We need a lab table that keeps floor shake away from microscopes, probe stations and balances by floating its top on air. Our customers work on upper floors that shake at 7 to 25 Hz, and at most a fifth of that may reach the instrument. Instruments weigh up to 90 kg, with their centre up to 200 mm above the surface and up to 50 mm off the middle. When the load changes, the top should be level again within 90 seconds and back at its height within 2 mm, with no electricity at the table and no air used while nothing moves.

People sit at it. They need an opening for the knees 630 mm high and 400 mm wide, and at least 700 x 450 mm of open work surface. They lean on the edge with about 150 N, and that must not disturb the instrument. Sooner or later someone of 80 kg sits on the edge or stands on a low part of the frame, or knocks the instrument sideways with 150 N. Nothing may break. The floor space is 1050 x 750 mm, nothing may stand higher than 850 mm, and the goods lifts allow 180 kg for the empty table. The movers hoist heavy pieces with M10 swivel rings.

The labs have dry air or nitrogen at 4 to 5.5 bar on 6 mm tube, and a bad regulator can let it reach 6.9. Rooms are at 10 to 40 °C. We'll sell about 150 a year as a mid-priced product, so cost counts but it isn't the cheapest on the market. We're an ordinary metalworking firm with sheet, welding, machining and coating, and we can call on the usual outside suppliers for castings, mouldings, rubber, springs, heat treatment and pneumatic parts.

## Design

**What the floor and the load ask for**

To pass a fifth or less at 7 Hz, the top's natural frequency must stay under about 2.8 Hz. I aim for 2 Hz or lower, both vertically and sideways, to leave room for damping and rocking. I plan a top of about 90 kg, so the mounts carry 90 kg bare and 180 kg loaded. With the instrument 50 mm off the middle both ways, the worst corner carries about 540 N. At the lowest supply, 4 bar, that needs 540 / 0.4 = 1,350 mm² of piston area. At 6.9 bar every space that holds air must stay sound.

**A heavy top under a fixed rim**

If people lean on the floating top, every elbow moves the instrument. So the top, 900 x 630 mm, lies inside a fixed apron whose 56 mm rim covers its edges. The rim leaves 810 x 540 mm open.

The top is 20 mm steel plate, 89 kg, with a 1 mm laminate. At 30 mm it would weigh 134 kg and take the table to about 202 kg, over the lift's limit. Granite of the same mass would be nearly 60 mm thick and raise the instrument by almost 40 mm, which makes it easier to tip.

**Where the air goes**

A soft air spring needs volume. Each mount holds only about 70 cm³, and on that alone the bare top would bounce near 4 Hz and pass about half the floor's motion at 7 Hz. Separate bottles would cure that but take up knee room. The top frame needs beams anyway, so its three 100 x 50 x 4 mm tubes become the tanks: about 1.9 litres at each side and 3.3 at the rear.

At 6.9 bar the wide faces bend like a closed frame: 398 N·mm per mm of length gives 6 x 398 / 4² = 150 MPa. S355 leaves more than a factor of two for the stress raised around the holes, which S235 would not.

**The mount: a piston that hangs**

A bought rolling diaphragm seals a 40 mm piston in a 54 mm ring. Its mean diameter of 47 mm gives 1,735 mm², so the worst corner floats at 540 / 1,735 = 3.1 bar. The fold rolls without sliding, so small floor movements meet no seal friction.

Sideways softness comes from a pendulum. The load goes down a rod to the bottom of a hollow piston stem, 130 mm below the fold, which gives √(9.81 / 0.13) / 2π = 1.4 Hz. Kept inside the 50 mm beam, the pendulum would be about 50 mm long, swing at 2.2 Hz and pass more than twice as much at 7 Hz. So the stem hangs in a closed tail that passes through the beam into the hollow leg. The rod's hardened crown rolls on a hardened plate.

Piston and ring taper by 5 degrees, so a sinking corner gains area. A 90 kg instrument with its centre at 200 mm, together with the top, tips with about 470 N·m per radian about the rods' lower ends, while the trapped air resists front to back with only about 174. The taper adds about 480. It also stiffens the mounts. Air, taper and feeler pads together give 8.4 N/mm under the bare top, or 1.5 Hz, and about 1.3 Hz at full load.

A brass jet, 0.6 mm in bore and about 4 mm long, joins mount and tank. Laminar flow through it gives about 70 N·s/m a mount, or 16% of critical damping bare and 9% loaded.

**Stops at every end**

Without air, each load disc lands on its clamp ring and a cone centres it. A flange on the piston's skirt ends the travel 12 mm higher, and the top floats at 6 mm. Sideways the stem meets the tail after 3 mm, which leaves 5 of the 8 mm between top and apron.

**Three valves for four mounts**

Three points fix a plane. A fourth valve would fight the others over a stiff top. Each side beam feeds its front mount and the rear beam feeds both rear ones, with one mechanical valve to each tank.

A lever feels the top through a soft foam pad and moves the valve's plunger by 28 / 135, about a fifth of the top's travel. Low, the plunger pushes a rubber-faced poppet off its seat and air enters. High, it leaves the poppet and air escapes through its bore. Between the two everything is shut. A knurled screw sets each height. Needle throttles slow the filling so that a tall load does not set the top hunting.

**How each family is made**

At 150 a year, nothing pays for a mould or a die.
- Stand and tanks are sawn tube with laser-cut plates, MIG welded, at the thin tails TIG welded, and powder coated. The chamber seats are skimmed after welding, because heat pulls them out of flat.
- Apron, levers and valve brackets are laser cut and bent. The apron, in 3 mm sheet, has its corners welded.
- Pistons, rings, plungers and sockets are turned; valve bodies are milled. The rod and its plate are tool steel, hardened and ground.
- Diaphragms, seals, push-in fittings, tube, gauge, strainers and screws are bought. Diaphragm, tube and fittings are rated at 10 bar.

**Order of assembly**

Each tank is welded and leak-tested before the three are joined. The rear rail is screwed between two welded side frames, and the top frame is lowered with its tails into the legs. Drain plugs, mounts, valves and tubes follow. The air lead would hang free in the foot space, so it is clipped under the rear beam and behind a rear leg. Then comes a leak test of the whole. The top goes on next, hoisted by M10 threads in its upper face, and the apron is lowered over it last. A valve comes out downwards with the top in place.

**Check against the brief**

- Floor shake, a fifth at most from 7 Hz: about 9% vertically under the bare top, the stiffer case, by calculation. To be tested, rocking included.
- 90 kg, 50 mm off the middle: met, at 3.1 bar against a supply of 4.
- Centre of mass at 200 mm: the taper holds it upright by calculation. Hunting is to be tested.
- Level within 90 s: to be tested. The needles are set near a 0.5 mm hole. With a full load 50 mm toward the rear, the rear tank needs 3.3 x 1.5 = 5 litres of free air, about 24 s at 12.5 l/min. A 4 bar supply gives less flow, and the last millimetres are slower. Lifting that load off takes about 52 s, since some 3 bar absolute in the tank drives out only 12.5 x 3 / 6.5 = 5.8 l/min. A 0.4 mm hole would take about 80 s, too near the limit. Hunting is to be tested at this setting.
- Height within 2 mm: to be tested; I estimate 1 mm.
- No electricity: met. No air at rest: the valves shut fully; leakage is to be tested.
- Knee opening: met, 706 mm high over a width of 414 mm.
- Open surface: met, 810 x 540 mm.
- Leaning with 150 N: the rim is fixed to the stand and clears the floating top by 40 mm. I estimate 3 mm of give, to be tested.
- A person of 80 kg on the rim: estimated at 133 MPa at most against a yield of 235, a margin of 1.8, to be tested. Stress in a sheet bent across its thickness falls with the square of that thickness: at 2 mm it could reach 133 x (3 / 2)² = 299 MPa, past yield, so the apron is 3 mm. On the rear rail: met, at 15 MPa.
- Sideways knock of 150 N: to be tested. If one tail takes it all, it sees only about 14 MPa, but the rods and their pressed ends bend too: a rod that takes it all sees 150 x 139 / 51 = 409 MPa at its 8 mm end. Hardened tool steel bears that; whether the aluminium disc keeps its grip is to be worked out before release.
- Size: met, 929 x 653 mm over screw heads and name plate, 791 mm high.
- Empty mass: met, about 157 kg.
- M10 hoist rings: met for collars up to 40 mm wide. The top has four threads 20 mm deep in its upper face, under the rim, so the apron comes off first. The rings could not seat on its 20 mm edge: their collars are 25 mm or wider. The laminate is cut back at both ends, which leaves them (900 - 820) / 2 = 40 mm of bare steel.
- Supply: the 6 mm tube fits. At 6.9 bar the tank walls see 150 MPa; the welded tanks are to be proof-tested.
- 10 to 40 °C: to be tested.
- Price: not costed.

Some weak spots stay open. The gap under the rim closes from 46 to 34 mm as the top rises. Less 1 for a tilted top and 3 for the rim's give under a leaning person, that leaves 30 mm, and ISO 13854 asks 25 for fingers; a rim 20 mm lower would leave only 10. A person sitting on the rim may bend it by up to 16 mm, which leaves 34 - 1 - 16 = 17 mm over a top at its upper stop, 8 short of the 25. The rim must be made stiffer or set 8 mm higher; until then fingers must stay out while someone sits there. A plunger seal that has run dry can let a tall load hunt until it is greased or the throttles are closed further, which can overrun the 90 s. A test must show how long the grease lasts, and set the greasing interval. There is no relief valve, so every part that holds air must bear 6.9 bar. The strainers stop only chips and scale, so the supply must be filtered. The model has no finer filter, and the buyer has yet to say whether the labs' air passes through one.

design.py (build123d, millimetres) builds the pieces and their assembly, and ends with product, the parts list, where each made piece names the folder of its shop programs. Its other words: bodies: what moves as one, the first standing still; joins: how the copies of a body hold; joints: a tree, each at 0 in the pose drawn; holds_by: the pair that keeps a setting, or hand, or load; stops: copies that meet at the end of a range; followers: pushed along until they touch; springs: their two ends; order: each copy with the way it comes from, and how far; show: about six seconds of the product at work; tube: a soft hose that may be pinched shut; slings: cloth or cord fast to two bodies; in_place: wound, tied or threaded where it sits; carries: the load of its use; yearly: how many are made in a year; spec: the ratings, loads, sizes and flows of such a product. Part 1 of 2:

FILE: design.py
"""Pneumatic vibration isolation table, without air: the top lies on its stops. The operator sits at +y."""
from math import radians, cos, tan
from build123d import *


CORE = {4: 3.3, 6: 5, 10: 8.5}  # tap drills
BREAK, LEAD_IN = 0.5, 1  # chamfers

# Stand
TUBE, TUBE_WALL, TUBE_R = 50, 4, 6  # wall and rail pad together hold one diameter of thread
LEG_X, LEG_Y, LEG_TOP, RAIL_Z = 395, 275, 614, 190
FOOT_T, VENT_D = 3, 5  # the legs are closed below, and each hollow is vented for welding
FLANGE_L, FLANGE_T, RISER_T = 96, 6, 20
BOLT, BOLT_HOLE, BOLT_PITCH = 10, 11, 76
LEG_L, LEG_BORE = LEG_TOP - FOOT_T, TUBE - 2 * TUBE_WALL
SIDE_RAIL_L = 2 * LEG_Y - TUBE
PAD_X = LEG_X - TUBE / 2
REAR_RAIL_L = 2 * (PAD_X - 2 * FLANGE_T)

# Top frame: each beam is the air tank of one valve, and has its own two caps
BEAM_W, BEAM_H, BEAM_WALL, BEAM_R, CAP_T = 100, 50, 4, 6, 6
BEAM_Z = LEG_TOP + FLANGE_T + RISER_T + BEAM_H / 2
BEAM_TOP = BEAM_Z + BEAM_H / 2
MOUNT_Y, FRONT_END = 270, 310  # a mount stands over each leg and reaches down into it
INNER_X, INNER_Y = LEG_X - BEAM_W / 2, BEAM_W / 2 - MOUNT_Y
SIDE_BEAM_L, REAR_BEAM_L = FRONT_END - INNER_Y - CAP_T, 2 * LEG_X + BEAM_W
SIDE_BEAM_Y = FRONT_END - SIDE_BEAM_L / 2
SIDE_PORT_Y, REAR_PORT_X, GAUGE_X = 8, -122, -40
PORT, PORT_PITCH, PORT_CORE = 9.73, 0.907, 8.8  # ISO 228 G1/8
PORT_THREAD, PORT_DRILL, PASSAGE_D, STRAINER_T, PLUG_PROUD = 9, 10.5, 2.5, 4.5, 3  # the fitting holds the strainer on the floor of its port
DRAIN, DRAIN_PITCH, DRAIN_CORE, DRAIN_DROP = 16.66, 1.337, 15.25, 12  # ISO 228 G3/8 at the tank's floor, to flush and drain it
SOCKET_D, SOCKET_H, SOCKET_HOLE, SOCKET_SPIGOT_D, SOCKET_L = 20, 4, 16, 15.8, 15

# Apron
WIDTH, DEPTH, HEIGHT, APRON_H, RIM = 922, 652, 791, 183, 56  # fingers have room under the rim, even with the top at its upper stop
APRON_T, APRON_R = 3, 3  # the front rim bears a sitter
KNEE_W, KNEE_H = 610, 98
APRON_SCREW, APRON_HOLE, APRON_NUT_HOLE, APRON_SCREW_Z = 6, 6.6, 8.75, 627
ANGLE_T, ANGLE_R, ANGLE_W, ANGLE_L, ANGLE_H = 3, 3, 44, 31.5, 26
ANGLE_X, ANGLE_Z = WIDTH / 2 - APRON_T, LEG_TOP - ANGLE_T
SLOT_W, SLOT_END, WASHER_T = 10.5, 14, 2  # the slot is open toward the leg: a bracket slides 2 either way, clear of the weld
NAME_PLATE, NAME_X, NAME_Z = (118, 16, 1), -378, 637
RATING_PLATE, RATING_X = (80, 32, 1), 30

# Floating top
TOP_W, TOP_D, TOP_T, TOP_R, SKIN_W, SKIN_T = 900, 630, 20, 10, 820, 1  # the rim hides its edges
EYE, EYE_X, EYE_Y = 10, 430, 200  # threads for swivel hoist rings, right through the plate, where the laminate leaves it bare

# Air mount
STROKE, FLOAT, SWAY = 12, 6, 3
MOUNT_D, MOUNT_PCD, MOUNT_SCREWS, MOUNT_SCREW, MOUNT_HOLE, SINK_D, SINK_H = 80, 70, 6, 4, 4.5, 7.5, 4.4
CHAMBER_D, CHAMBER_BORE, CHAMBER_FLANGE, CHAMBER_L, CHAMBER_FLOOR = 68, 58, 9, 20, 6
CHAMBER_HOLE, MOUNT_THREAD, MOUNT_DRILL = CHAMBER_D + 0.5, 5.6, 6.8
GLAND_D, GLAND_H, GLAND_CORD = 63, 1.5, 2
JET, JET_X, JET_L, JET_HEAD_D, JET_HEAD_H, JET_BORE, JET_BORE_L = 6, 22, 8, 10, 3, 2.5, 5.4
JET_NECK, JET_NECK_L, JET_SLOT_W, JET_SLOT_H = 4.6, 1.5, 1.5, 1
ORIFICE = 0.6
DECK_T, DECK_BORE, SPIGOT_D, SPIGOT_H = 3, 47, CHAMBER_BORE - 0.4, 3
RING_H, RING_BORE, ROLL_R = 11, 54, 1
TAPER = tan(radians(5))  # of piston and clamp ring: a sinking corner gains area, which keeps a tall load upright
FOLD_T, FOLD_Z, BEAD_W, BEAD_H, OUTER_BEAD_D, INNER_BEAD_D = 0.4, 2, 2.2, 2.5, 60, 33
BED_W, BED_H = 3, 2  # each bead is squeezed by a fifth, in a bed that closes metal to metal
LAND_H = BED_H - FOLD_T  # of the rim that a bead hooks behind
PISTON_D, PISTON_H, STEM_D, STEM_L = 40, 12, 19, 132
WELL_D, WELL_FLOOR, FLARE_D, FLARE_H, CENTRE_D = 16, 4, 22, 9, 2.5
STEM_THREAD, STEM_PITCH, RUN_OUT, LIMIT_D, LIMIT_T = 24, 1.5, 2.5, 52, 3
BEAD_RING_T, BEAD_RING_BORE = 4, STEM_THREAD + 0.25  # it stands still on the rubber while the greased skirt is screwed home
SPANNER_D, SPANNER_H, SPANNER_PCD = 4, 4, 32
TAIL_D, TAIL_BORE, TAIL_FLOOR, TAIL_GAP = 28, STEM_D + 2 * SWAY, 3, 3
TAIL_HOLE = TAIL_D + 0.25
PLATE_D, PLATE_T = 15.8, 3
CROWN_D, CROWN_H, CROWN_R = 6, 1.5, 8  # the rod's end rolls on the plate as the piston rocks
ROD_D, ROD_GROOVE_D, ROD_GROOVE_Z, ROD_GROOVE_W = WELL_D - 2 * SWAY, 8, 3, 4
DISC_D, DISC_T, DISC_HOLE, ROD_END_D, ROD_END_L = 60, 6, 8, 8.04, 8.5
CONE_D, CONE_H = 52.4, SWAY  # centres the disc in the clamp ring as it lands
POINT = tan(radians(31))  # a drill's point is this much of its radius long
FLOOR_Z = CHAMBER_FLOOR - CHAMBER_L  # heights over the beam
RING_Z, RING_T = CHAMBER_FLANGE + DECK_T, BED_H + RING_H
LIP_Z, DISC_Z = RING_Z + BED_H, RING_Z + RING_T
PISTON_Z = LIP_Z - FLOAT
SKIRT_Z = PISTON_Z - BED_H - BEAD_RING_T
SKIRT_L = SKIRT_Z - (CHAMBER_FLANGE - SPIGOT_H - STROKE) + LIMIT_T
STEM_THREAD_END = BED_H + BEAD_RING_T + SKIRT_L
TAIL_L = FLOOR_Z - (PISTON_Z - STEM_L) + TAIL_GAP + TAIL_FLOOR
PLATE_Z = PISTON_Z - STEM_L + WELL_FLOOR
ROD_Z = PLATE_Z + PLATE_T
ROD_L = DISC_Z - CONE_H - ROD_Z
PISTON_TOP_D, RING_TOP_BORE = PISTON_D + 2 * PISTON_H * TAPER, RING_BORE - 2 * RING_H * TAPER
TOP_Z = BEAM_TOP + DISC_Z + DISC_T

# Levelling valve; heights count from the underside of its body
VALVE_AF, VALVE_H, VALVE_Z, VALVE_OFF = 42, 44, 628, 27
VALVE_X, VALVE_Y = INNER_X - VALVE_OFF, 72
REAR_VALVE_X, REAR_VALVE_Y = -200, INNER_Y + VALVE_OFF
SUPPLY_Z, OUTLET_Z, EXHAUST_Z = 10, 19, 34
PLUG_THREAD, PLUG_PITCH, PLUG_TAP, PLUG_GLAND_D, PLUG_GLAND_H, PLUG_CORD = 16, 1, 8, 20, 1.15, 1.5  # four turns bear 220 N
ROOM_D, ROOM_H, VALVE_SEAT_D, VALVE_SEAT_Z, THROAT_D = 15, 16.8, 4, 16, 3.2  # a small seat, which 6 N open
GUIDE_D, GUIDE_Z, SPRING_BORE, SPRING_Z = 6, 20, 14, 29
VALVE_SCREW, VALVE_HOLE, VALVE_SCREW_PITCH = 4, 4.5, 23  # from below, so that the valve drops out with the top in place
PLUG_D, PLUG_T, PLUG_PCD, PLUG_PIN_D, PLUG_PIN_H = 24, 4, 17, 3, 2
PLUG_NECK, PLUG_NECK_L, PLUG_L, PLUG_NOSE_D, PLUG_NOSE_Z, POCKET_D, POCKET_Z = 14.6, 2, 6.5, 10, 9.5, 6, -2
LIFT, OVERTRAVEL, POPPET_ROOM, PLUNGER_RISE = 1.2, 1.5, 2, 2.5  # the plunger lands before the poppet, and spares its face
FACE_D, FACE_T, FACE_RECESS, FACE_SUNK, POPPET_D, POPPET_T, POPPET_STEM_D, POPPET_STEM_L = 9, 1, 9.1, 0.6, 11, 2.9, 5.9, 6.5
NOSE_D, NOSE_L, NOSE_BORE, NOSE_BORE_L, CROSS_D, CROSS_Z = 2.5, 7.2, 1.6, 14.5, 1.6, 14.2
PLUNGER_D, GROOVE_D, GROOVE_Z, GROOVE_W, PLUNGER_CORD = 5.95, 4.3, 8.4, 1.3, 1  # a light squeeze; the seal is greased
STOP_D, COLLAR_D, COLLAR_T, BUTTON_D, BUTTON_R = 10, 13.8, 1.5, 6, 2.5
PLUNGER_SPRING = dict(wire=1, outer=12.5, active_coils=4, free_length=22.5)
POPPET_SPRING = dict(wire=0.5, outer=5.5, active_coils=5, free_length=9.5)
PLUNGER_Z = VALVE_SEAT_Z - LIFT
STOP_Z = SPRING_Z + OVERTRAVEL
POPPET_Z = PLUG_NOSE_Z + POPPET_ROOM
COLLAR_Z = VALVE_H - PLUNGER_RISE - COLLAR_T
PLUNGER_SPRING_L, POPPET_SPRING_L = COLLAR_Z - SPRING_Z, POPPET_Z - POPPET_STEM_L - POCKET_Z

# Valve bracket and lever: the plunger goes a fifth of the way of the top
SHELF_T, SHELF_R, SHELF_L, SHELF_HOLE, EAR_W, EAR_GAP = 3, 3, 38, 8, 12, 26
LEVER_T, LEVER_R, LEVER_W, LEVER_H, LEVER_TAIL, LEVER_NOSE = 2, 2, 25, 17, 7, 12
PIVOT_X, PIVOT_Z, PIVOT_HOLE, LEVER_DROP, ARM = 28, 64, 5, 11, 135
PIN_D, PIN_HEAD_D, PIN_HEAD_H, PIN_GROOVE_D, PIN_GROOVE_W, PIN_END, CLIP_T = 4.92, 8, 2, 4, 0.75, 1.5, 0.7
PIN_GRIP = EAR_GAP + 2 * SHELF_T + 0.8
PLUNGER_L = PIVOT_Z - LEVER_DROP - PLUNGER_Z
FEELER_SCREW, FEELER_SCREW_L, CLINCH_HOLE = 5, 40, 6.4
PAD_D, PAD_T = 20, 12.5  # 15 thick when free: at 1 N/mm it passes little vibration from the lever to the top
HOLDER_T, HOLDER_H, HOLDER_BOSS, HOLDER_BORE, HOLDER_DEPTH = 3, 8, 9, 5.2, 4.5  # the screw turns in it, and the pad stays still

# Push-in fittings for 6 x 4 tube
HOSE, HOSE_BORE, INSERT = 6, 4, 17
FITTING_HEX, FITTING_HEX_H, FITTING_THREAD, FITTING_H = 13, 5, 6, 19
ELBOW_D, ELBOW_H, ELBOW_REACH = 12.8, 14, 21
SADDLE_X, SADDLE_Z, SADDLE_H = 170, 657, 6  # a clip holds the right feed tube to the rear beam
LEAD_X, LEAD_Y, LEAD_Z = -325, -236, 320  # two more hold the air lead, under the rear beam and behind a rear leg
GAUGE_D, GAUGE_NECK, GAUGE_H, DIAL_Z = 39, 8, 34, 29

UP, DOWN = (Align.CENTER, Align.CENTER, Align.MIN), (Align.CENTER, Align.CENTER, Align.MAX)


def boss(d, z0, z1, mode=Mode.ADD):
    """A cylinder on the z axis of the current places, between two heights."""
    with Locations((0, 0, min(z0, z1))):
        Cylinder(d / 2, abs(z1 - z0), align=UP, mode=mode)


def bore(d, z0, z1):
    boss(d, z0, z1, Mode.SUBTRACT)


def drilled(d, depth):
    """A blind hole with its point, down from the current places."""
    bore(d, 0, -depth)
    with Locations((0, 0, -depth)):
        Cone(0, d / 2, d / 2 * POINT, align=DOWN, mode=Mode.SUBTRACT)


def tapped(d, core, thread, depth):
    drilled(core, depth)
    bore(d, 0, -thread)


def rim(part, d, z):
    """The round edge of that diameter and height about the z axis."""
    return part.edges().filter_by(GeomType.CIRCLE).filter_by(lambda e: abs(2 * e.radius - d) + abs(e.arc_center - Vector(0, 0, z)) < 0.01)


def hollow_section(w, h, wall, r):
    RectangleRounded(w, h, r)
    RectangleRounded(w - 2 * wall, h - 2 * wall, r - wall, mode=Mode.SUBTRACT)


def bent_section(t, r, *outside):
    """Sheet of thickness t along a line of outside corners; the metal lies to its left."""
    with BuildLine() as line:
        FilletPolyline(*outside, radius=r + t)
        offset(amount=t, side=Side.LEFT)
    return Face(Wire(line.edges()))


# ---------------------------------------------------------------- stand and top frame
def make_front_leg():
    with BuildPart() as leg:
        with BuildSketch():
            hollow_section(TUBE, TUBE, TUBE_WALL, TUBE_R)
        extrude(amount=LEG_L)
    return leg.part


def make_rear_leg():
    with BuildPart() as leg:
        add(make_front_leg())
        with Locations(Plane.YZ.offset(TUBE / 2)), Locations((0, RAIL_Z - FOOT_T)), GridLocations(0, BOLT_PITCH, 1, 2):
            Hole(BOLT / 2, 2 * TUBE_WALL)
    return leg.part


def make_side_rail():
    with BuildPart() as rail:
        with BuildSketch(Plane.YZ):
            hollow_section(TUBE, TUBE, TUBE_WALL, TUBE_R)
        extrude(amount=SIDE_RAIL_L / 2, both=True)
        bore(VENT_D, 0, -TUBE)
    return rail.part


def make_rear_rail():
    with BuildPart() as rail:
        with BuildSketch(Plane.YZ):
            hollow_section(TUBE, TUBE, TUBE_WALL, TUBE_R)
        extrude(amount=REAR_RAIL_L / 2, both=True)
    return rail.part


def make_foot_plate():
    with BuildPart() as foot:
        with BuildSketch():
            RectangleRounded(TUBE, TUBE, TUBE_R)
        extrude(amount=FOOT_T)
    return foot.part


def bolting_plate(t, hole=None, middle=None):
    with BuildPart() as plate:
        with BuildSketch():
            Rectangle(FLANGE_L, TUBE)
            if hole:
                with GridLocations(BOLT_PITCH, 0, 2, 1):
                    Circle(hole / 2, mode=Mode.SUBTRACT)
            if middle:
                Circle(middle / 2, mode=Mode.SUBTRACT)
        extrude(amount=t)
    return plate.part


def make_head_plate():
    return bolting_plate(FLANGE_T, BOLT_HOLE, LEG_BORE)


def make_flange_plate():
    return bolting_plate(FLANGE_T, BOLT_HOLE, BOLT_HOLE)


def make_rail_pad():
    return bolting_plate(FLANGE_T, BOLT)


def make_riser():
    return bolting_plate(RISER_T, BOLT, LEG_BORE)


def beam(length, mounts, ports, side):
    """A tank along x, pierced at each mount, with ports in the wall at +y (side 1) or -y (side -1)."""
    with BuildPart() as tank:
        with BuildSketch(Plane.YZ):
            hollow_section(BEAM_W, BEAM_H, BEAM_WALL, BEAM_R)
        extrude(amount=length / 2, both=True)
        with Locations([(x, 0) for x in mounts]):
            bore(CHAMBER_HOLE, 0, BEAM_H)
            bore(TAIL_HOLE, 0, -BEAM_H)
        with Locations([Plane((x, 0, 0), z_dir=(0, side, 0)) for x in ports]):
            bore(SOCKET_HOLE, 0, BEAM_W)
    return tank.part


LEFT_BEAM = SIDE_BEAM_L, [MOUNT_Y - SIDE_BEAM_Y], [SIDE_PORT_Y - SIDE_BEAM_Y], -1
RIGHT_BEAM = *LEFT_BEAM[:3], 1
REAR_BEAM = REAR_BEAM_L, [-LEG_X, LEG_X], [REAR_PORT_X, GAUGE_X], 1


def make_left_beam():
    return beam(*LEFT_BEAM)


def make_right_beam():
    return beam(*RIGHT_BEAM)


def make_rear_beam():
    return beam(*REAR_BEAM)


def make_port_socket():
    with BuildPart() as socket:
        boss(SOCKET_D, 0, -SOCKET_H)
        boss(SOCKET_SPIGOT_D, -SOCKET_H, -SOCKET_L)
        tapped(PORT, PORT_CORE, PORT_THREAD, PORT_DRILL)
        Hole(PASSAGE_D / 2)
    return socket.part


def make_blank_cap():
    with BuildPart() as cap:
        with BuildSketch():
            RectangleRounded(BEAM_W, BEAM_H, BEAM_R)
        extrude(amount=CAP_T)
    return cap.part


def make_end_cap():
    with BuildPart() as cap:
        add(make_blank_cap())
        with Locations((0, -DRAIN_DROP)):
            Hole(DRAIN / 2)
    return cap.part


# ---------------------------------------------------------------- apron and top
APRON_BEND = APRON_R + APRON_T


def apron_wall(length, inset=0):
    """A wall below the x axis with its mitred rim toward +y; an inset one stands between two others."""
    with BuildPart() as wall:
        with BuildSketch(Plane.YZ):
            add(bent_section(APRON_T, APRON_R, (RIM, 0), (0, 0), (0, -APRON_H)))
        extrude(amount=length / 2 - inset, both=True)
        start = 0 if inset else APRON_BEND
        with BuildSketch():
            Polygon((length / 2, start), (length / 2, RIM), (length / 2 - RIM, RIM), (length / 2 - APRON_BEND, APRON_BEND),
                    *[(length / 2 - APRON_BEND, 0)] * bool(inset), align=None)
            mirror(about=Plane.YZ)
        extrude(amount=APRON_BEND, dir=(0, 0, -1), mode=Mode.SUBTRACT)
    return wall.part


def make_rear_wall():
    return apron_wall(WIDTH)


def make_front_wall():
    with BuildPart() as wall:
        add(apron_wall(WIDTH))
        with BuildSketch(Plane.XZ), Locations((0, -APRON_H)):
            Trapezoid(KNEE_W, KNEE_H, 45, align=(Align.CENTER, Align.MIN))
        extrude(amount=-APRON_T, mode=Mode.SUBTRACT)
    return wall.part


def make_side_wall():
    with BuildPart() as wall:
        add(apron_wall(DEPTH, APRON_T))
        with Locations(Plane.XZ), Locations((0, APRON_SCREW_Z - HEIGHT)), GridLocations(2 * LEG_Y, 0, 2, 1):
            Hole(APRON_HOLE / 2)
    return wall.part


def make_apron_bracket():
    with BuildPart() as angle:
        with BuildSketch(Plane.XZ):
            add(bent_section(ANGLE_T, ANGLE_R, (-ANGLE_L, 0), (0, 0), (0, ANGLE_H)))
        extrude(amount=ANGLE_W / 2, both=True)
        with BuildSketch(), Locations((-ANGLE_L, 0)):
            SlotOverall(2 * (ANGLE_L - SLOT_END), SLOT_W)
        extrude(amount=ANGLE_T, mode=Mode.SUBTRACT)
        with Locations(Plane.YZ), Locations((0, APRON_SCREW_Z - ANGLE_Z)):
            Hole(APRON_NUT_HOLE / 2)
    return angle.part


def label(length, height, t):
    with BuildPart() as plate:
        with BuildSketch():
            RectangleRounded(length, height, 1)
        extrude(amount=t)
    return plate.part


def make_name_plate():
    return label(*NAME_PLATE)


def make_rating_plate():
    return label(*RATING_PLATE)


def make_top_plate():
    with BuildPart() as top:
        with BuildSketch():
            RectangleRounded(TOP_W, TOP_D, TOP_R)
        extrude(amount=TOP_T)
        with GridLocations(2 * EYE_X, 2 * EYE_Y, 2, 2):
            Hole(EYE / 2)
    return top.part


def make_laminate():
    with BuildPart() as skin:
        with BuildSketch():
            RectangleRounded(SKIN_W, TOP_D, TOP_R)
        extrude(amount=SKIN_T)
    return skin.part


# ---------------------------------------------------------------- air mount
def make_chamber():
    with BuildPart() as cup:
        boss(MOUNT_D, 0, CHAMBER_FLANGE)
        boss(CHAMBER_D, 0, -CHAMBER_L)
        bore(CHAMBER_BORE, CHAMBER_FLANGE, FLOOR_Z)
        bore(GLAND_D, CHAMBER_FLANGE, CHAMBER_FLANGE - GLAND_H)
        Hole(TAIL_HOLE / 2)
        with Locations((JET_X, 0)):
            Hole(JET / 2)
        chamfer(rim(cup, CHAMBER_D, -CHAMBER_L), LEAD_IN)
        with Locations((0, 0, CHAMBER_FLANGE)), PolarLocations(MOUNT_PCD / 2, MOUNT_SCREWS):
            tapped(MOUNT_SCREW, CORE[MOUNT_SCREW], MOUNT_THREAD, MOUNT_DRILL)
    return cup.part


def make_chamber_tail():
    with BuildPart() as tail:
        boss(TAIL_D, 0, -TAIL_L)
        bore(TAIL_BORE, 0, TAIL_FLOOR - TAIL_L)
        chamfer(rim(tail, TAIL_D, -TAIL_L), LEAD_IN)
    return tail.part


def make_jet():
    with BuildPart() as jet:
        boss(JET_HEAD_D, 0, JET_HEAD_H)
        boss(JET_NECK, 0, -JET_NECK_L)
        boss(JET, -JET_NECK_L, -JET_L)
        chamfer(rim(jet, JET, -JET_L), BREAK)
        with Locations(Plane((0, 0, -JET_L), z_dir=(0, 0, -1))):
            drilled(JET_BORE, JET_BORE_L)
        Hole(ORIFICE / 2)
        with Locations((0, 0, JET_HEAD_H)):
            Box(JET_HEAD_D, JET_SLOT_W, JET_SLOT_H, align=DOWN, mode=Mode.SUBTRACT)
    return jet.part


def make_deck_ring():
    with BuildPart() as deck:
        boss(MOUNT_D, 0, DECK_T)
        boss(SPIGOT_D, 0, -SPIGOT_H)
        boss(OUTER_BEAD_D - BED_W, DECK_T, DECK_T + LAND_H)
        Hole(DECK_BORE / 2)
        fillet(rim(deck, DECK_BORE, DECK_T + LAND_H), ROLL_R)
        fillet(rim(deck, OUTER_BEAD_D - BED_W, DECK_T + LAND_H), BREAK)
        chamfer(rim(deck, SPIGOT_D, -SPIGOT_H), BREAK)
        with PolarLocations(MOUNT_PCD / 2, MOUNT_SCREWS):
            Hole(MOUNT_HOLE / 2)
    return deck.part


def make_clamp_ring():
    with BuildPart() as ring:
        boss(MOUNT_D, 0, RING_T)
        bore(OUTER_BEAD_D + BED_W, 0, BED_H)
        with Locations((0, 0, BED_H)):
            Cone(RING_BORE / 2, RING_TOP_BORE / 2, RING_H, align=UP, mode=Mode.SUBTRACT)
        fillet(rim(ring, RING_BORE, BED_H), ROLL_R)
        chamfer(rim(ring, RING_TOP_BORE, RING_T) + rim(ring, MOUNT_D, RING_T), BREAK)
        with Locations((0, 0, RING_T)), PolarLocations(MOUNT_PCD / 2, MOUNT_SCREWS):
            CounterBoreHole(MOUNT_HOLE / 2, SINK_D / 2, SINK_H)
    return ring.part


def make_piston():
    with BuildPart() as piston:
        Cone(PISTON_D / 2, PISTON_TOP_D / 2, PISTON_H, align=UP)
        boss(INNER_BEAD_D - BED_W, 0, -BED_H)
        boss(STEM_THREAD, -BED_H, -STEM_THREAD_END)
        boss(STEM_D, -BED_H, -STEM_L)
        bore(WELL_D, PISTON_H, WELL_FLOOR - STEM_L)
        with Locations((0, 0, PISTON_H)):
            Cone(WELL_D / 2, FLARE_D / 2, FLARE_H, align=DOWN, mode=Mode.SUBTRACT)
        fillet(rim(piston, PISTON_D, 0) + rim(piston, PISTON_TOP_D, PISTON_H), ROLL_R)
        chamfer(rim(piston, STEM_D, -STEM_L) + rim(piston, STEM_THREAD, -STEM_THREAD_END), LEAD_IN)
        with Locations((0, 0, PISTON_H)), PolarLocations(SPANNER_PCD / 2, 2):
            drilled(SPANNER_D, SPANNER_H)
        with Locations((0, 0, -STEM_L)):  # a centre for the lathe
            Cone(CENTRE_D / 2, 0, CENTRE_D * cos(radians(30)), align=UP, mode=Mode.SUBTRACT)
    return piston.part


def make_bead_ring():
    with BuildPart() as ring:
        boss(PISTON_D, LAND_H, -BEAD_RING_T)
        bore(INNER_BEAD_D + BED_W, 0, LAND_H)
        Hole(BEAD_RING_BORE / 2)
        fillet(rim(ring, PISTON_D, LAND_H) + rim(ring, INNER_BEAD_D + BED_W, LAND_H), BREAK)
    return ring.part


def make_skirt():
    with BuildPart() as skirt:
        boss(PISTON_D, 0, -SKIRT_L)
        boss(LIMIT_D, LIMIT_T - SKIRT_L, -SKIRT_L)
        Hole(STEM_THREAD / 2)
        with Locations(Plane((0, 0, -SKIRT_L), (1, 0, 0), (0, 0, -1))), PolarLocations(SPANNER_PCD / 2, 2):
            drilled(SPANNER_D, SPANNER_H)
    return skirt.part


def make_bearing_plate():
    with BuildPart() as plate:
        boss(PLATE_D, 0, PLATE_T)
        chamfer(plate.edges().filter_by(GeomType.CIRCLE), BREAK)
    return plate.part


def make_support_rod():
    with BuildPart() as rod:
        Sphere(CROWN_R, align=UP)
        boss(CROWN_D, -1, CROWN_H, Mode.INTERSECT)
        boss(ROD_D, CROWN_H, ROD_GROOVE_Z)
        boss(ROD_GROOVE_D, ROD_GROOVE_Z, ROD_GROOVE_Z + ROD_GROOVE_W)
        boss(ROD_D, ROD_GROOVE_Z + ROD_GROOVE_W, ROD_L)
        boss(ROD_END_D, ROD_L, ROD_L + ROD_END_L)
        chamfer(rim(rod, ROD_END_D, ROD_L + ROD_END_L) + rim(rod, ROD_D, CROWN_H), BREAK)
    return rod.part


def make_centring_ring():
    """Soft open-cell foam: it leads the rod to the middle of the well without squeeze, and lets the piston rock."""
    with BuildPart() as ring:
        boss(WELL_D, 0, ROD_GROOVE_W)
        Hole(ROD_GROOVE_D / 2)
    return ring.part


def make_load_disc():
    with BuildPart() as disc:
        boss(DISC_D, 0, DISC_T)
        Cone(CONE_D / 2 - CONE_H, CONE_D / 2, CONE_H, align=DOWN)
        Hole(DISC_HOLE / 2)
    return disc.part


# ---------------------------------------------------------------- levelling valve
PORTS = [((1, 0), SUPPLY_Z, VALVE_AF / 2 - ROOM_D / 2 + 1), ((0, 1), OUTLET_Z, VALVE_AF / 2 - 1), ((0, -1), OUTLET_Z, VALVE_AF / 2 - 1)]


def valve_side(way, z):
    return Plane((way[0] * VALVE_AF / 2, way[1] * VALVE_AF / 2, z), z_dir=way)


def make_valve_body():
    """Supply at +x, an outlet at +y and at -y; the one that is not used is plugged."""
    with BuildPart() as body:
        with BuildSketch():
            RegularPolygon(VALVE_AF / 2, 8, major_radius=False, rotation=22.5)
        extrude(amount=VALVE_H)
        bore(ROOM_D, 0, ROOM_H)
        boss(VALVE_SEAT_D, VALVE_SEAT_Z, ROOM_H)
        bore(PLUG_THREAD, 0, PLUG_TAP)
        bore(PLUG_GLAND_D, 0, PLUG_GLAND_H)
        Hole(THROAT_D / 2)
        with Locations((0, 0, VALVE_H)):
            bore(SPRING_BORE, 0, SPRING_Z - VALVE_H)
            drilled(GUIDE_D, VALVE_H - GUIDE_Z)
        with GridLocations(VALVE_SCREW_PITCH, VALVE_SCREW_PITCH, 2, 2):
            Hole(VALVE_HOLE / 2)
        chamfer(rim(body, GUIDE_D, SPRING_Z), BREAK)
        for way, z, passage in PORTS:
            with Locations(valve_side(way, z)):
                tapped(PORT, PORT_CORE, PORT_THREAD, PORT_DRILL)
                bore(PASSAGE_D, 0, -passage)
        with Locations(valve_side((1, 0), EXHAUST_Z)):
            bore(PASSAGE_D, 0, -VALVE_AF / 2)
    return body.part


def make_valve_cap():
    with BuildPart() as cap:
        boss(PLUG_D, -PLUG_T, 0)
        boss(PLUG_NECK, 0, PLUG_NECK_L)
        boss(PLUG_THREAD, PLUG_NECK_L, PLUG_L)
        boss(PLUG_NOSE_D, PLUG_L, PLUG_NOSE_Z)
        bore(POCKET_D, POCKET_Z, PLUG_NOSE_Z)
        chamfer(rim(cap, PLUG_THREAD, PLUG_L) + rim(cap, PLUG_D, -PLUG_T), BREAK)
        with Locations(Plane((0, 0, -PLUG_T), (1, 0, 0), (0, 0, -1))), PolarLocations(PLUG_PCD / 2, 2):
            drilled(PLUG_PIN_D, PLUG_PIN_H)
    return cap.part


def make_poppet():
    with BuildPart() as poppet:
        boss(POPPET_D, 0, POPPET_T)
        boss(POPPET_STEM_D, 0, -POPPET_STEM_L)
        bore(FACE_RECESS, POPPET_T, POPPET_T - FACE_SUNK)
    return poppet.part


def make_poppet_face():
    with BuildPart() as face:
        boss(FACE_D, 0, FACE_T)
    return face.part


def make_plunger():
    collar = COLLAR_Z - PLUNGER_Z
    with BuildPart() as plunger:
        boss(NOSE_D, 0, NOSE_L)
        boss(PLUNGER_D, NOSE_L, GROOVE_Z)
        boss(GROOVE_D, GROOVE_Z, GROOVE_Z + GROOVE_W)
        boss(PLUNGER_D, GROOVE_Z + GROOVE_W, collar)
        boss(STOP_D, STOP_Z - PLUNGER_Z, collar)
        boss(COLLAR_D, collar, collar + COLLAR_T)
        boss(BUTTON_D, collar + COLLAR_T, PLUNGER_L)
        fillet(rim(plunger, BUTTON_D, PLUNGER_L), BUTTON_R)
        chamfer(rim(plunger, PLUNGER_D, NOSE_L), BREAK)
        with Locations(Plane.XY.reverse()):
            drilled(NOSE_BORE, NOSE_BORE_L)
        with Locations(Plane.YZ), Locations((0, CROSS_Z)):
            Hole(CROSS_D / 2)
    return plunger.part


def coil(length, wire, outer, **_):
    with BuildPart() as spring:
        boss(outer, 0, length)
        Hole(outer / 2 - wire)
    return spring.part


def make_plunger_spring():
    return coil(PLUNGER_SPRING_L, **PLUNGER_SPRING)


def make_poppet_spring():
    return coil(POPPET_SPRING_L, **POPPET_SPRING)


EAR_Y, EAR_Z = EAR_GAP / 2 + SHELF_T, PIVOT_Z - VALVE_H


def make_valve_bracket():
    with BuildPart() as bracket:
        with BuildSketch(Plane.YZ.offset(-PIVOT_X)):
            add(bent_section(SHELF_T, SHELF_R, (-EAR_Y, EAR_Z + EAR_W / 2), (-EAR_Y, 0), (EAR_Y, 0), (EAR_Y, EAR_Z + EAR_W / 2)))
        extrude(amount=EAR_W / 2, both=True)
        with BuildSketch():
            Rectangle(SHELF_L, 2 * VALVE_OFF)
            Rectangle(PIVOT_X, EAR_GAP - 2 * SHELF_R, align=(Align.MAX, Align.CENTER))
            Circle(SHELF_HOLE / 2, mode=Mode.SUBTRACT)
            with GridLocations(VALVE_SCREW_PITCH, VALVE_SCREW_PITCH, 2, 2):
                Circle(VALVE_SCREW / 2, mode=Mode.SUBTRACT)
        extrude(amount=SHELF_T)
        with Locations(Plane.XZ), Locations((-PIVOT_X, EAR_Z)):
            Hole(PIVOT_HOLE / 2)
    return bracket.part


def make_lever():
    y, top = LEVER_W / 2, LEVER_H - LEVER_DROP
    with BuildPart() as lever:
        with BuildSketch(Plane.YZ.offset(-LEVER_TAIL)):
            add(bent_section(LEVER_T, LEVER_R, (-y, top), (-y, -LEVER_DROP), (y, -LEVER_DROP), (y, top)))
        extrude(amount=LEVER_TAIL + ARM + LEVER_NOSE)
        with Locations(Plane.XZ):
            Hole(PIVOT_HOLE / 2)
        with Locations((ARM, 0)):
            Hole(CLINCH_HOLE / 2)
    return lever.part


def make_pad_holder():
    with BuildPart() as holder:
        boss(PAD_D, 0, -HOLDER_T)
        boss(HOLDER_BOSS, 0, -HOLDER_H)
        bore(HOLDER_BORE, -HOLDER_H, HOLDER_DEPTH - HOLDER_H)
    return holder.part


def make_pivot_pin():
    with BuildPart() as pin:
        boss(PIN_HEAD_D, 0, PIN_HEAD_H)
        boss(PIN_D, 0, -PIN_GRIP)
        boss(PIN_GROOVE_D, -PIN_GRIP, -PIN_GRIP - PIN_GROOVE_W)
        boss(PIN_D, -PIN_GRIP - PIN_GROOVE_W, -PIN_GRIP - PIN_GROOVE_W - PIN_END)
        chamfer(rim(pin, PIN_D, -PIN_GRIP - PIN_GROOVE_W - PIN_END), BREAK)
    return pin.part


# ---------------------------------------------------------------- bought parts
def hexagon(af, z0, z1, mode=Mode.ADD):
    extrude(Pos(0, 0, z0) * Face(Wire.make_polygon([Vector(af / 2 / cos(radians(30)), 0).rotate(Axis.Z, a) for a in range(0, 360, 60)])),
            z1 - z0, dir=(0, 0, 1), mode=mode)


def cap_screw(d, length, head, key):
    with BuildPart() as screw:
        boss(head, 0, d)
        chamfer(rim(screw, head, d), 0.09 * d)
        boss(d, 0, -length)
        hexagon(key, 0.45 * d, d, Mode.SUBTRACT)
    return screw.part


def make_washer():
    with BuildPart() as washer:
        boss(20, 0, WASHER_T)
        Hole(10.5 / 2)
    return washer.part


def button_screw(d, length, head, high, key):
    with BuildPart() as screw:
        with BuildSketch(Plane.XZ):
            with BuildLine():
                Polyline((0.4 * head / 2, high), (0, high), (0, -length), (d / 2, -length), (d / 2, 0), (head / 2, 0), (head / 2, 0.15 * high))
                RadiusArc((head / 2, 0.15 * high), (0.4 * head / 2, high), -0.55 * head)
            make_face()
        revolve()
        hexagon(key, 0.4 * high, high, Mode.SUBTRACT)
    return screw.part


def knurled_head(collar, high):
    with BuildPart() as head:
        boss(20, collar, high)
        with Locations((0, 0, collar)), PolarLocations(10, 36):
            Box(0.6, 0.6, high - collar, rotation=(0, 0, 45), align=UP, mode=Mode.SUBTRACT)
        boss(10, 0, collar)
    return head.part


def make_height_screw():
    with BuildPart() as screw:
        add(knurled_head(7.5, 11.5))
        boss(FEELER_SCREW, 0, -FEELER_SCREW_L)
    return screw.part


def make_lock_nut():
    with BuildPart() as nut:
        add(knurled_head(6.5, 11.5))
        Hole(FEELER_SCREW / 2)
    return nut.part


def clinch(d, shank, body, high):
    with BuildPart() as nut:
        boss(body, 0, high)
        boss(shank, 0, -0.9)
        Hole(d / 2)
    return nut.part


def make_pad():
    with BuildPart() as pad:
        boss(PAD_D, 0, PAD_T)
    return pad.part


def on_piston(z, off):
    """A point beside the piston's wall; z counts from the top of the diaphragm's outer lip."""
    return PISTON_D / 2 + (z + FLOAT) * TAPER + off, z


def on_ring(z, off):
    return RING_BORE / 2 - z * TAPER - off, z


def make_diaphragm():
    hole, edge = INNER_BEAD_D / 2, OUTER_BEAD_D / 2
    with BuildPart() as diaphragm:
        with BuildSketch(Plane.XZ):
            with BuildLine():
                for t in 0, FOLD_T:  # the fabric side, then the air side
                    FilletPolyline((hole, -FLOAT - t), on_piston(-FLOAT - t, t), on_piston(FOLD_Z, t), radius=ROLL_R + t)
                    TangentArc(on_piston(FOLD_Z, t), on_ring(FOLD_Z, t), tangent=(TAPER, 1))
                    FilletPolyline(on_ring(FOLD_Z, t), on_ring(-t, t), (edge, -t), radius=ROLL_R + t)
                Line((hole, -FLOAT), (hole, -FLOAT - FOLD_T))
                Line((edge, 0), (edge, -FOLD_T))
            make_face()
            with Locations((hole, -FLOAT), (edge, 0)):  # the beads
                Rectangle(BEAD_W, BEAD_H - BEAD_W / 2, align=DOWN[1:])
                with Locations((0, BEAD_W / 2 - BEAD_H)):
                    Circle(BEAD_W / 2)
        revolve()
    return diaphragm.part


def make_strainer():
    with BuildPart() as disc:
        boss(PORT_CORE + 0.08, 0, STRAINER_T)  # as squeezed into its port
        with PolarLocations(2, 6):  # its pores
            Hole(0.7)
    return disc.part


def make_e_clip():
    with BuildPart() as clip:
        with BuildSketch():
            Circle(4.5)
            Circle(PIN_GROOVE_D / 2, mode=Mode.SUBTRACT)
            Rectangle(5, 3.3, align=(Align.MIN, Align.CENTER), mode=Mode.SUBTRACT)
        extrude(amount=CLIP_T)
    return clip.part


def o_ring(d, cord):
    with BuildPart() as ring:
        Torus((d + cord) / 2, cord / 2)
    return ring.part


def screw_plug(d, length, key):
    with BuildPart() as plug:
        boss(d, 0, -length)
        hexagon(key, -length / 2, 0, Mode.SUBTRACT)
    return plug.part


# The mouths of the fittings, z pointing out of them
STRAIGHT = [Pos(0, 0, FITTING_H)]
TWIN = [Location((ELBOW_REACH, 0, n * ELBOW_H), (0, 90, 0)) for n in (1, 2)]
ELBOW = TWIN[:1]
TEE = [Rot(0, 0, a) * Location((ELBOW_REACH, 0, 0), (0, 90, 0)) for a in (0, 90, 180)]


def fitting(mouths, reach=ELBOW_REACH, stud=0):
    """A push-in fitting; a stud, if it has one, rises that far from a G1/8 thread."""
    with BuildPart() as body:
        if stud:
            hexagon(FITTING_HEX, 0, FITTING_HEX_H)
            boss(PORT, 0, -FITTING_THREAD)
            boss(ELBOW_D, 0, stud)
        with Locations(mouths):
            boss(ELBOW_D - 1, -2.5, -reach)
            boss(HOSE + 2, -1.4, -2.5)
            boss(HOSE + 4, 0, -1.4)
        with Locations(mouths):
            bore(HOSE - 0.08, 0, -INSERT)  # collet and seal grip the tube
            bore(HOSE_BORE, 0, -reach)
        if stud:
            bore(HOSE_BORE + 0.2, -FITTING_THREAD, stud - 4)
    return body.part


def make_throttle():
    """Its needle is set near a 0.5 hole, so that the top levels in time when a load is lifted off; the nut locks it."""
    top = ELBOW_H + ELBOW_D / 2
    with BuildPart() as throttle:
        add(fitting(ELBOW, stud=top))
        hexagon(8, top, top + 2.5)
        boss(5, top, top + 6)
        with Locations((0, 0, top + 6)):
            Box(5, 0.8, 1.2, align=DOWN, mode=Mode.SUBTRACT)
    return throttle.part


def make_tube_clip():
    with BuildPart() as clip:
        Box(16, 16, 1.5, align=UP)
        Box(6, 10, SADDLE_H + 4.5, align=UP)
        with Locations(Plane.YZ), Locations((0, SADDLE_H)):
            Hole(HOSE / 2 + 0.3)
        with Locations((0, 0, SADDLE_H)):
            Box(6, HOSE - 1.5, 4.5, align=UP, mode=Mode.SUBTRACT)
    return clip.part


def make_gauge_stem():
    with BuildPart() as stem:
        Box(14, 14, GAUGE_NECK, align=UP)
        boss(PORT, 0, -8)
        boss(4, 0, -10)
        bore(2, 2, -10)
    return stem.part


def make_gauge_case():
    with BuildPart() as case:
        boss(GAUGE_D - 2, GAUGE_NECK, GAUGE_H)
        boss(GAUGE_D, GAUGE_H - 6, GAUGE_H)
        fillet(rim(case, GAUGE_D, GAUGE_H) + rim(case, GAUGE_D - 2, GAUGE_NECK), 0.9)
        bore(GAUGE_D - 5, DIAL_Z, GAUGE_H)
    return case.part


def make_gauge_dial():
    with BuildPart() as dial:
        with BuildSketch(Plane.XY.offset(DIAL_Z)):
            Circle(GAUGE_D / 2 - 2.5)
            Circle(0.75, mode=Mode.SUBTRACT)
            with PolarLocations(13.5, 11, -45, 270, endpoint=True):
                Rectangle(2.5, 0.5, mode=Mode.SUBTRACT)
        extrude(amount=0.5)
        with Locations((0, -9)), GridLocations(7, 0, 2, 1):  # the heads of its two screws
            boss(3, DIAL_Z, DIAL_Z + 0.9)
    return dial.part


def make_gauge_pointer():
    with BuildPart() as pointer:
        with BuildSketch(Plane.XY.offset(DIAL_Z + 1).rotated((0, 0, 135))):
            Polygon((-1, -5), (1, -5), (0.2, 14), (-0.2, 14), align=None)
            Circle(2)
        extrude(amount=0.5)
        boss(1.5, DIAL_Z, DIAL_Z + 1)
    return pointer.part


def hose(start, way, end=None, floor=()):
    """Tube from the mouth of one fitting through some points, to the mouth of another or on along the floor."""
    out = start.z_axis.direction
    with BuildLine() as path:
        first = Line(start.position - out * INSERT, start.position + out * 3)
        if end:
            last = Line(end.position + end.z_axis.direction * 3, end.position - end.z_axis.direction * INSERT)
        else:
            last = Spline([(x, y, HOSE / 2) for x, y in floor])
        Spline(first @ 1, *way, last @ 0, tangents=(out, last % 0), tangent_scalars=(1, 1))
    with BuildPart() as tube:
        with BuildSketch(Plane(first @ 0, z_dir=out)):
            Circle(HOSE / 2)
            Circle(HOSE_BORE / 2, mode=Mode.SUBTRACT)
        sweep(path=path.wire())
    return tube.part


# ---------------------------------------------------------------- places
def at(origin, z, x=None):
    return Plane(origin, x_dir=x, z_dir=z).location


SIDES = (-1, 1)
LEGS = [(s, f) for s in SIDES for f in SIDES]
MOUNTS = [Pos(s * LEG_X, y, BEAM_TOP) for y in (MOUNT_Y, -MOUNT_Y) for s in SIDES]
JETS = [m * Pos(JET_X, 0, FLOOR_Z) for m in MOUNTS]
CAPS = [*[at((s * LEG_X, FRONT_END, BEAM_Z), (0, 1, 0), (-1, 0, 0)) for s in SIDES],
        *[at((s * REAR_BEAM_L / 2, -MOUNT_Y, BEAM_Z), (s, 0, 0), (0, s, 0)) for s in SIDES]]
VALVES = [Pos(-VALVE_X, VALVE_Y, VALVE_Z), Pos(VALVE_X, VALVE_Y, VALVE_Z), Pos(REAR_VALVE_X, REAR_VALVE_Y, VALVE_Z)]
BODIES = [v * Rot(0, 0, a) for v, a in zip(VALVES, (0, 180, 180))]
ARMS = [v * Rot(0, 0, a) for v, a in zip(VALVES, (90, 90, 0))]
PIVOTS = [a * Pos(-PIVOT_X, 0, PIVOT_Z) for a in ARMS]
PINS = [p * at((0, s * EAR_Y, 0), (0, s, 0), (0, 0, -1)) for p, s in zip(PIVOTS, (-1, 1, 1))]
FEELERS = [p * Pos(ARM, 0, -LEVER_DROP) for p in PIVOTS]
PAD_Z = TOP_Z - PAD_T - (VALVE_Z + PIVOT_Z - LEVER_DROP)
KNOB_Z = PAD_Z - HOLDER_H + HOLDER_DEPTH - FEELER_SCREW_L
FLIP = Rot(180, 0, 0)
SUPPLIES = [b * at((VALVE_AF / 2, 0, SUPPLY_Z), (1, 0, 0), (0, -3, -1)) for b in BODIES]
OUTLETS = [v * at((0, s * VALVE_AF / 2, OUTLET_Z), (0, s, 0), (1, 0, 0)) for v, s in zip(VALVES, (-1, -1, 1))]
PLUGS = [v * at((0, s * (VALVE_AF / 2 + PLUG_PROUD), OUTLET_Z), (0, s, 0)) for v, s in zip(VALVES, (1, 1, -1))]
TANK_PORTS = [*[at((s * (INNER_X - SOCKET_H), SIDE_PORT_Y, BEAM_Z), (-s, 0, 0), (0, -1, 1)) for s in SIDES],
              at((REAR_PORT_X, INNER_Y + SOCKET_H, BEAM_Z), (0, 1, 0))]
GAUGE = at((GAUGE_X, INNER_Y + SOCKET_H, BEAM_Z), (0, 1, 0), (-1, 0, 0))
JUNCTION = Pos(10, -66, 672)
TUBE_CLIPS = [at((SADDLE_X, INNER_Y, SADDLE_Z), (0, 1, 0), (1, 0, 0)), at((LEAD_X, LEAD_Y, BEAM_Z - BEAM_H / 2), (0, 0, -1), (0, 1, 0)),
              at((-LEG_X, -LEG_Y - TUBE / 2, LEAD_Z), (0, -1, 0), (0, 0, 1))]
LEAD_FLOOR = [(-334, -380), (-285, -404), (-215, -410), (-130, -409), (-40, -402)]
TANK_LOOP = [(318, -10, 641), (320, -53, 640), (322, -77, 652), (324, -86, 678), (325, -74, 700), (326, -49, 707), (327, -27, 698)]
HOSES = {  # no bend at a fitting is tighter than five diameters
    "Air lead": (SUPPLIES[2] * TWIN[1], [(-260, -138, 623), (-287, -127, 621), (-314, -138, 622), (LEAD_X, -188, 626),
                                         (LEAD_X, LEAD_Y, BEAM_Z - BEAM_H / 2 - SADDLE_H), (LEAD_X, -280, 623), (-330, -305, 592),
                                         (-356, -309, 520), (-386, -308, 420), (-LEG_X, -LEG_Y - TUBE / 2 - SADDLE_H, LEAD_Z),
                                         (-386, -308, 220), (-378, -312, 100), (-364, -334, 30)], None, LEAD_FLOOR),
    "Main tube": (SUPPLIES[2] * TWIN[0], [(-226, -135, 623), (-184, -96, 625), (-75, -68, 648)], JUNCTION * TEE[2]),
    "Left feed tube": (SUPPLIES[0] * STRAIGHT[0], [(-246, 60, 642), (-220, 30, 659), (-160, 15, 686), (-40, 12, 686)], JUNCTION * TEE[1]),
    "Right feed tube": (SUPPLIES[1] * STRAIGHT[0], [(245, 58, 640), (227, 10, 644), (231, -45, 647), (244, -115, 646), (226, -188, 652),
                                                    (SADDLE_X, INNER_Y + SADDLE_H, SADDLE_Z), (112, -186, 664), (80, -92, 674)], JUNCTION * TEE[0]),
    "Left tank tube": (OUTLETS[0] * STRAIGHT[0], [(-x, y, z) for x, y, z in TANK_LOOP], TANK_PORTS[0] * ELBOW[0]),
    "Right tank tube": (OUTLETS[1] * STRAIGHT[0], TANK_LOOP, TANK_PORTS[1] * ELBOW[0]),
    "Rear tank tube": (OUTLETS[2] * ELBOW[0], [(-146, -158, 655), (-132, -167, 661)], TANK_PORTS[2] * STRAIGHT[0]),
}

if __name__ == "__main__":
    front_leg, rear_leg, side_rail, foot, flange = make_front_leg(), make_rear_leg(), make_side_rail(), make_foot_plate(), make_flange_plate()
    head_plate, rail_pad, riser, end_cap, blank_cap = make_head_plate(), make_rail_pad(), make_riser(), make_end_cap(), make_blank_cap()
    side_wall, angle, washer, socket, strainer = make_side_wall(), make_apron_bracket(), make_washer(), make_port_socket(), make_strainer()
    chamber, tail, jet, deck, ring = make_chamber(), make_chamber_tail(), make_jet(), make_deck_ring(), make_clamp_ring()
    diaphragm, piston, bead_ring, skirt, plate = make_diaphragm(), make_piston(), make_bead_ring(), make_skirt(), make_bearing_plate()
    rod, centring_ring, disc = make_support_rod(), make_centring_ring(), make_load_disc()

    valve, valve_cap, poppet, face, plunger = make_valve_body(), make_valve_cap(), make_poppet(), make_poppet_face(), make_plunger()
    plunger_spring, poppet_spring, bracket, lever = make_plunger_spring(), make_poppet_spring(), make_valve_bracket(), make_lever()
    pin, clip, plug, drain_plug = make_pivot_pin(), make_e_clip(), screw_plug(PORT, 8, 5), screw_plug(DRAIN, 10, 8)
    height_screw, lock_nut, holder, pad = make_height_screw(), make_lock_nut(), make_pad_holder(), make_pad()
    clinch_nut, apron_nut = clinch(FEELER_SCREW, CLINCH_HOLE, 8.7, 2), clinch(APRON_SCREW, APRON_NUT_HOLE, 11, 4)
    rail_screw, head_screw, bracket_screw = (cap_screw(BOLT, length, 16, 8) for length in (16, 20, 25))
    mount_screw, valve_screw = cap_screw(MOUNT_SCREW, 16, 7, 3), cap_screw(VALVE_SCREW, 50, 7, 3)
    apron_screw = button_screw(APRON_SCREW, 12, 10.5, 3.3, 4)
    deck_seal, cap_seal, plunger_seal = o_ring(CHAMBER_BORE, GLAND_CORD), o_ring(PLUG_THREAD, PLUG_CORD), o_ring(4, PLUNGER_CORD)
    straight, throttle, tube_clip = fitting(STRAIGHT, FITTING_H, FITTING_HEX_H), make_throttle(), make_tube_clip()
    bolts = inner, outer = -BOLT_PITCH / 2, BOLT_PITCH / 2
    assembly = Compound(children=[
        *[Pos(s * LEG_X, LEG_Y, FOOT_T) * front_leg for s in SIDES],  # Front leg
        *[at((s * LEG_X, -LEG_Y, FOOT_T), (0, 0, 1), (-s, 0, 0)) * rear_leg for s in SIDES],  # Rear leg
        *[Pos(s * LEG_X, f * LEG_Y) * foot for s, f in LEGS],  # Foot plate
        *[Pos(s * LEG_X, 0, RAIL_Z) * Rot(0, 0, 90) * side_rail for s in SIDES],  # Side rail
        *[Pos(s * LEG_X, f * LEG_Y, LEG_TOP) * head_plate for s, f in LEGS],  # Head plate
        *[at((s * PAD_X, -LEG_Y, RAIL_Z), (-s, 0, 0), (0, 0, 1)) * rail_pad for s in SIDES],  # Rail pad
        Pos(0, -LEG_Y, RAIL_Z) * make_rear_rail(),  # Rear rail-1
        *[at((s * REAR_RAIL_L / 2, -LEG_Y, RAIL_Z), (s, 0, 0), (0, 0, 1)) * flange for s in SIDES],  # Rail end plate
        *[at((s * REAR_RAIL_L / 2, -LEG_Y, RAIL_Z + b), (-s, 0, 0)) * rail_screw for s in SIDES for b in bolts],  # Rail screw
        *[Pos(s * LEG_X, f * LEG_Y, LEG_TOP + FLANGE_T) * riser for s, f in LEGS],  # Riser
        Pos(-LEG_X, SIDE_BEAM_Y, BEAM_Z) * Rot(0, 0, 90) * make_left_beam(),  # Left beam-1
        Pos(LEG_X, SIDE_BEAM_Y, BEAM_Z) * Rot(0, 0, 90) * make_right_beam(),  # Right beam-1
        Pos(0, -MOUNT_Y, BEAM_Z) * make_rear_beam(),  # Rear beam-1
        *[c * end_cap for c in CAPS],  # End cap
        *[c * Pos(0, -DRAIN_DROP, CAP_T + PLUG_PROUD) * drain_plug for c in CAPS],  # Drain plug
        *[at((s * LEG_X, INNER_Y, BEAM_Z), (0, 1, 0), (1, 0, 0)) * blank_cap for s in SIDES],  # Blank cap
        *[p * socket for p in TANK_PORTS + [GAUGE]],  # Port socket
        *[p * Pos(0, 0, -PORT_DRILL) * strainer for p in TANK_PORTS + SUPPLIES],  # Strainer
        *[at((s * ANGLE_X, f * LEG_Y, ANGLE_Z), (0, 0, 1), (s, 0, 0)) * angle for s, f in LEGS],  # Apron bracket
        *[at((s * (ANGLE_X - ANGLE_T), f * LEG_Y, APRON_SCREW_Z), (-s, 0, 0)) * apron_nut for s, f in LEGS],  # Apron nut
        *[Pos(s * (LEG_X + inner), f * LEG_Y, LEG_TOP) * FLIP * head_screw for s, f in LEGS],  # Head screw
        *[Pos(s * (LEG_X + outer), f * LEG_Y, ANGLE_Z) * FLIP * washer for s, f in LEGS],  # Bracket washer
        *[Pos(s * (LEG_X + outer), f * LEG_Y, ANGLE_Z - WASHER_T) * FLIP * bracket_screw for s, f in LEGS],  # Bracket screw
        Pos(0, -DEPTH / 2, HEIGHT) * make_rear_wall(),  # Rear wall-1
        Pos(0, DEPTH / 2, HEIGHT) * Rot(0, 0, 180) * make_front_wall(),  # Front wall-1
        *[Pos(s * WIDTH / 2, 0, HEIGHT) * Rot(0, 0, s * 90) * side_wall for s in SIDES],  # Side wall
        *[at((s * WIDTH / 2, f * LEG_Y, APRON_SCREW_Z), (s, 0, 0)) * apron_screw for s, f in LEGS],  # Apron screw
        at((NAME_X, DEPTH / 2, NAME_Z), (0, 1, 0), (-1, 0, 0)) * make_name_plate(),  # Name plate-1
        at((RATING_X, INNER_Y, BEAM_Z), (0, 1, 0), (-1, 0, 0)) * make_rating_plate(),  # Rating plate-1
        Pos(0, 0, TOP_Z) * make_top_plate(),  # Top plate-1
        Pos(0, 0, TOP_Z + TOP_T) * make_laminate(),  # Laminate-1
        *[m * chamber for m in MOUNTS],  # Chamber
        *[m * Pos(0, 0, FLOOR_Z) * tail for m in MOUNTS],  # Chamber tail
        *[j * jet for j in JETS],  # Jet
        *[m * Pos(0, 0, CHAMBER_FLANGE - GLAND_H / 2) * deck_seal for m in MOUNTS],  # Deck seal
        *[m * Pos(0, 0, CHAMBER_FLANGE) * deck for m in MOUNTS],  # Deck ring
        *[m * Pos(0, 0, LIP_Z) * diaphragm for m in MOUNTS],  # Diaphragm
        *[m * Pos(0, 0, RING_Z) * ring for m in MOUNTS],  # Clamp ring
        *[m * Pos(0, 0, DISC_Z - SINK_H) * p * mount_screw for m in MOUNTS for p in PolarLocations(MOUNT_PCD / 2, MOUNT_SCREWS)],  # Mount screw
        *[m * Pos(0, 0, PISTON_Z) * piston for m in MOUNTS],  # Piston
        *[m * Pos(0, 0, PISTON_Z - BED_H) * bead_ring for m in MOUNTS],  # Bead ring
        *[m * Pos(0, 0, SKIRT_Z) * skirt for m in MOUNTS],  # Skirt
        *[m * Pos(0, 0, PLATE_Z) * plate for m in MOUNTS],  # Bearing plate
        *[m * Pos(0, 0, ROD_Z) * rod for m in MOUNTS],  # Support rod
        *[m * Pos(0, 0, ROD_Z + ROD_GROOVE_Z) * centring_ring for m in MOUNTS],  # Centring ring
        *[m * Pos(0, 0, DISC_Z) * disc for m in MOUNTS],  # Load disc
        *[b * valve for b in BODIES],  # Valve body
        *[v * valve_cap for v in VALVES],  # Valve cap
        *[v * Pos(0, 0, PLUG_GLAND_H / 2) * cap_seal for v in VALVES],  # Cap seal
        *[v * Pos(0, 0, POCKET_Z) * poppet_spring for v in VALVES],  # Poppet spring
        *[v * Pos(0, 0, POPPET_Z) * poppet for v in VALVES],  # Poppet
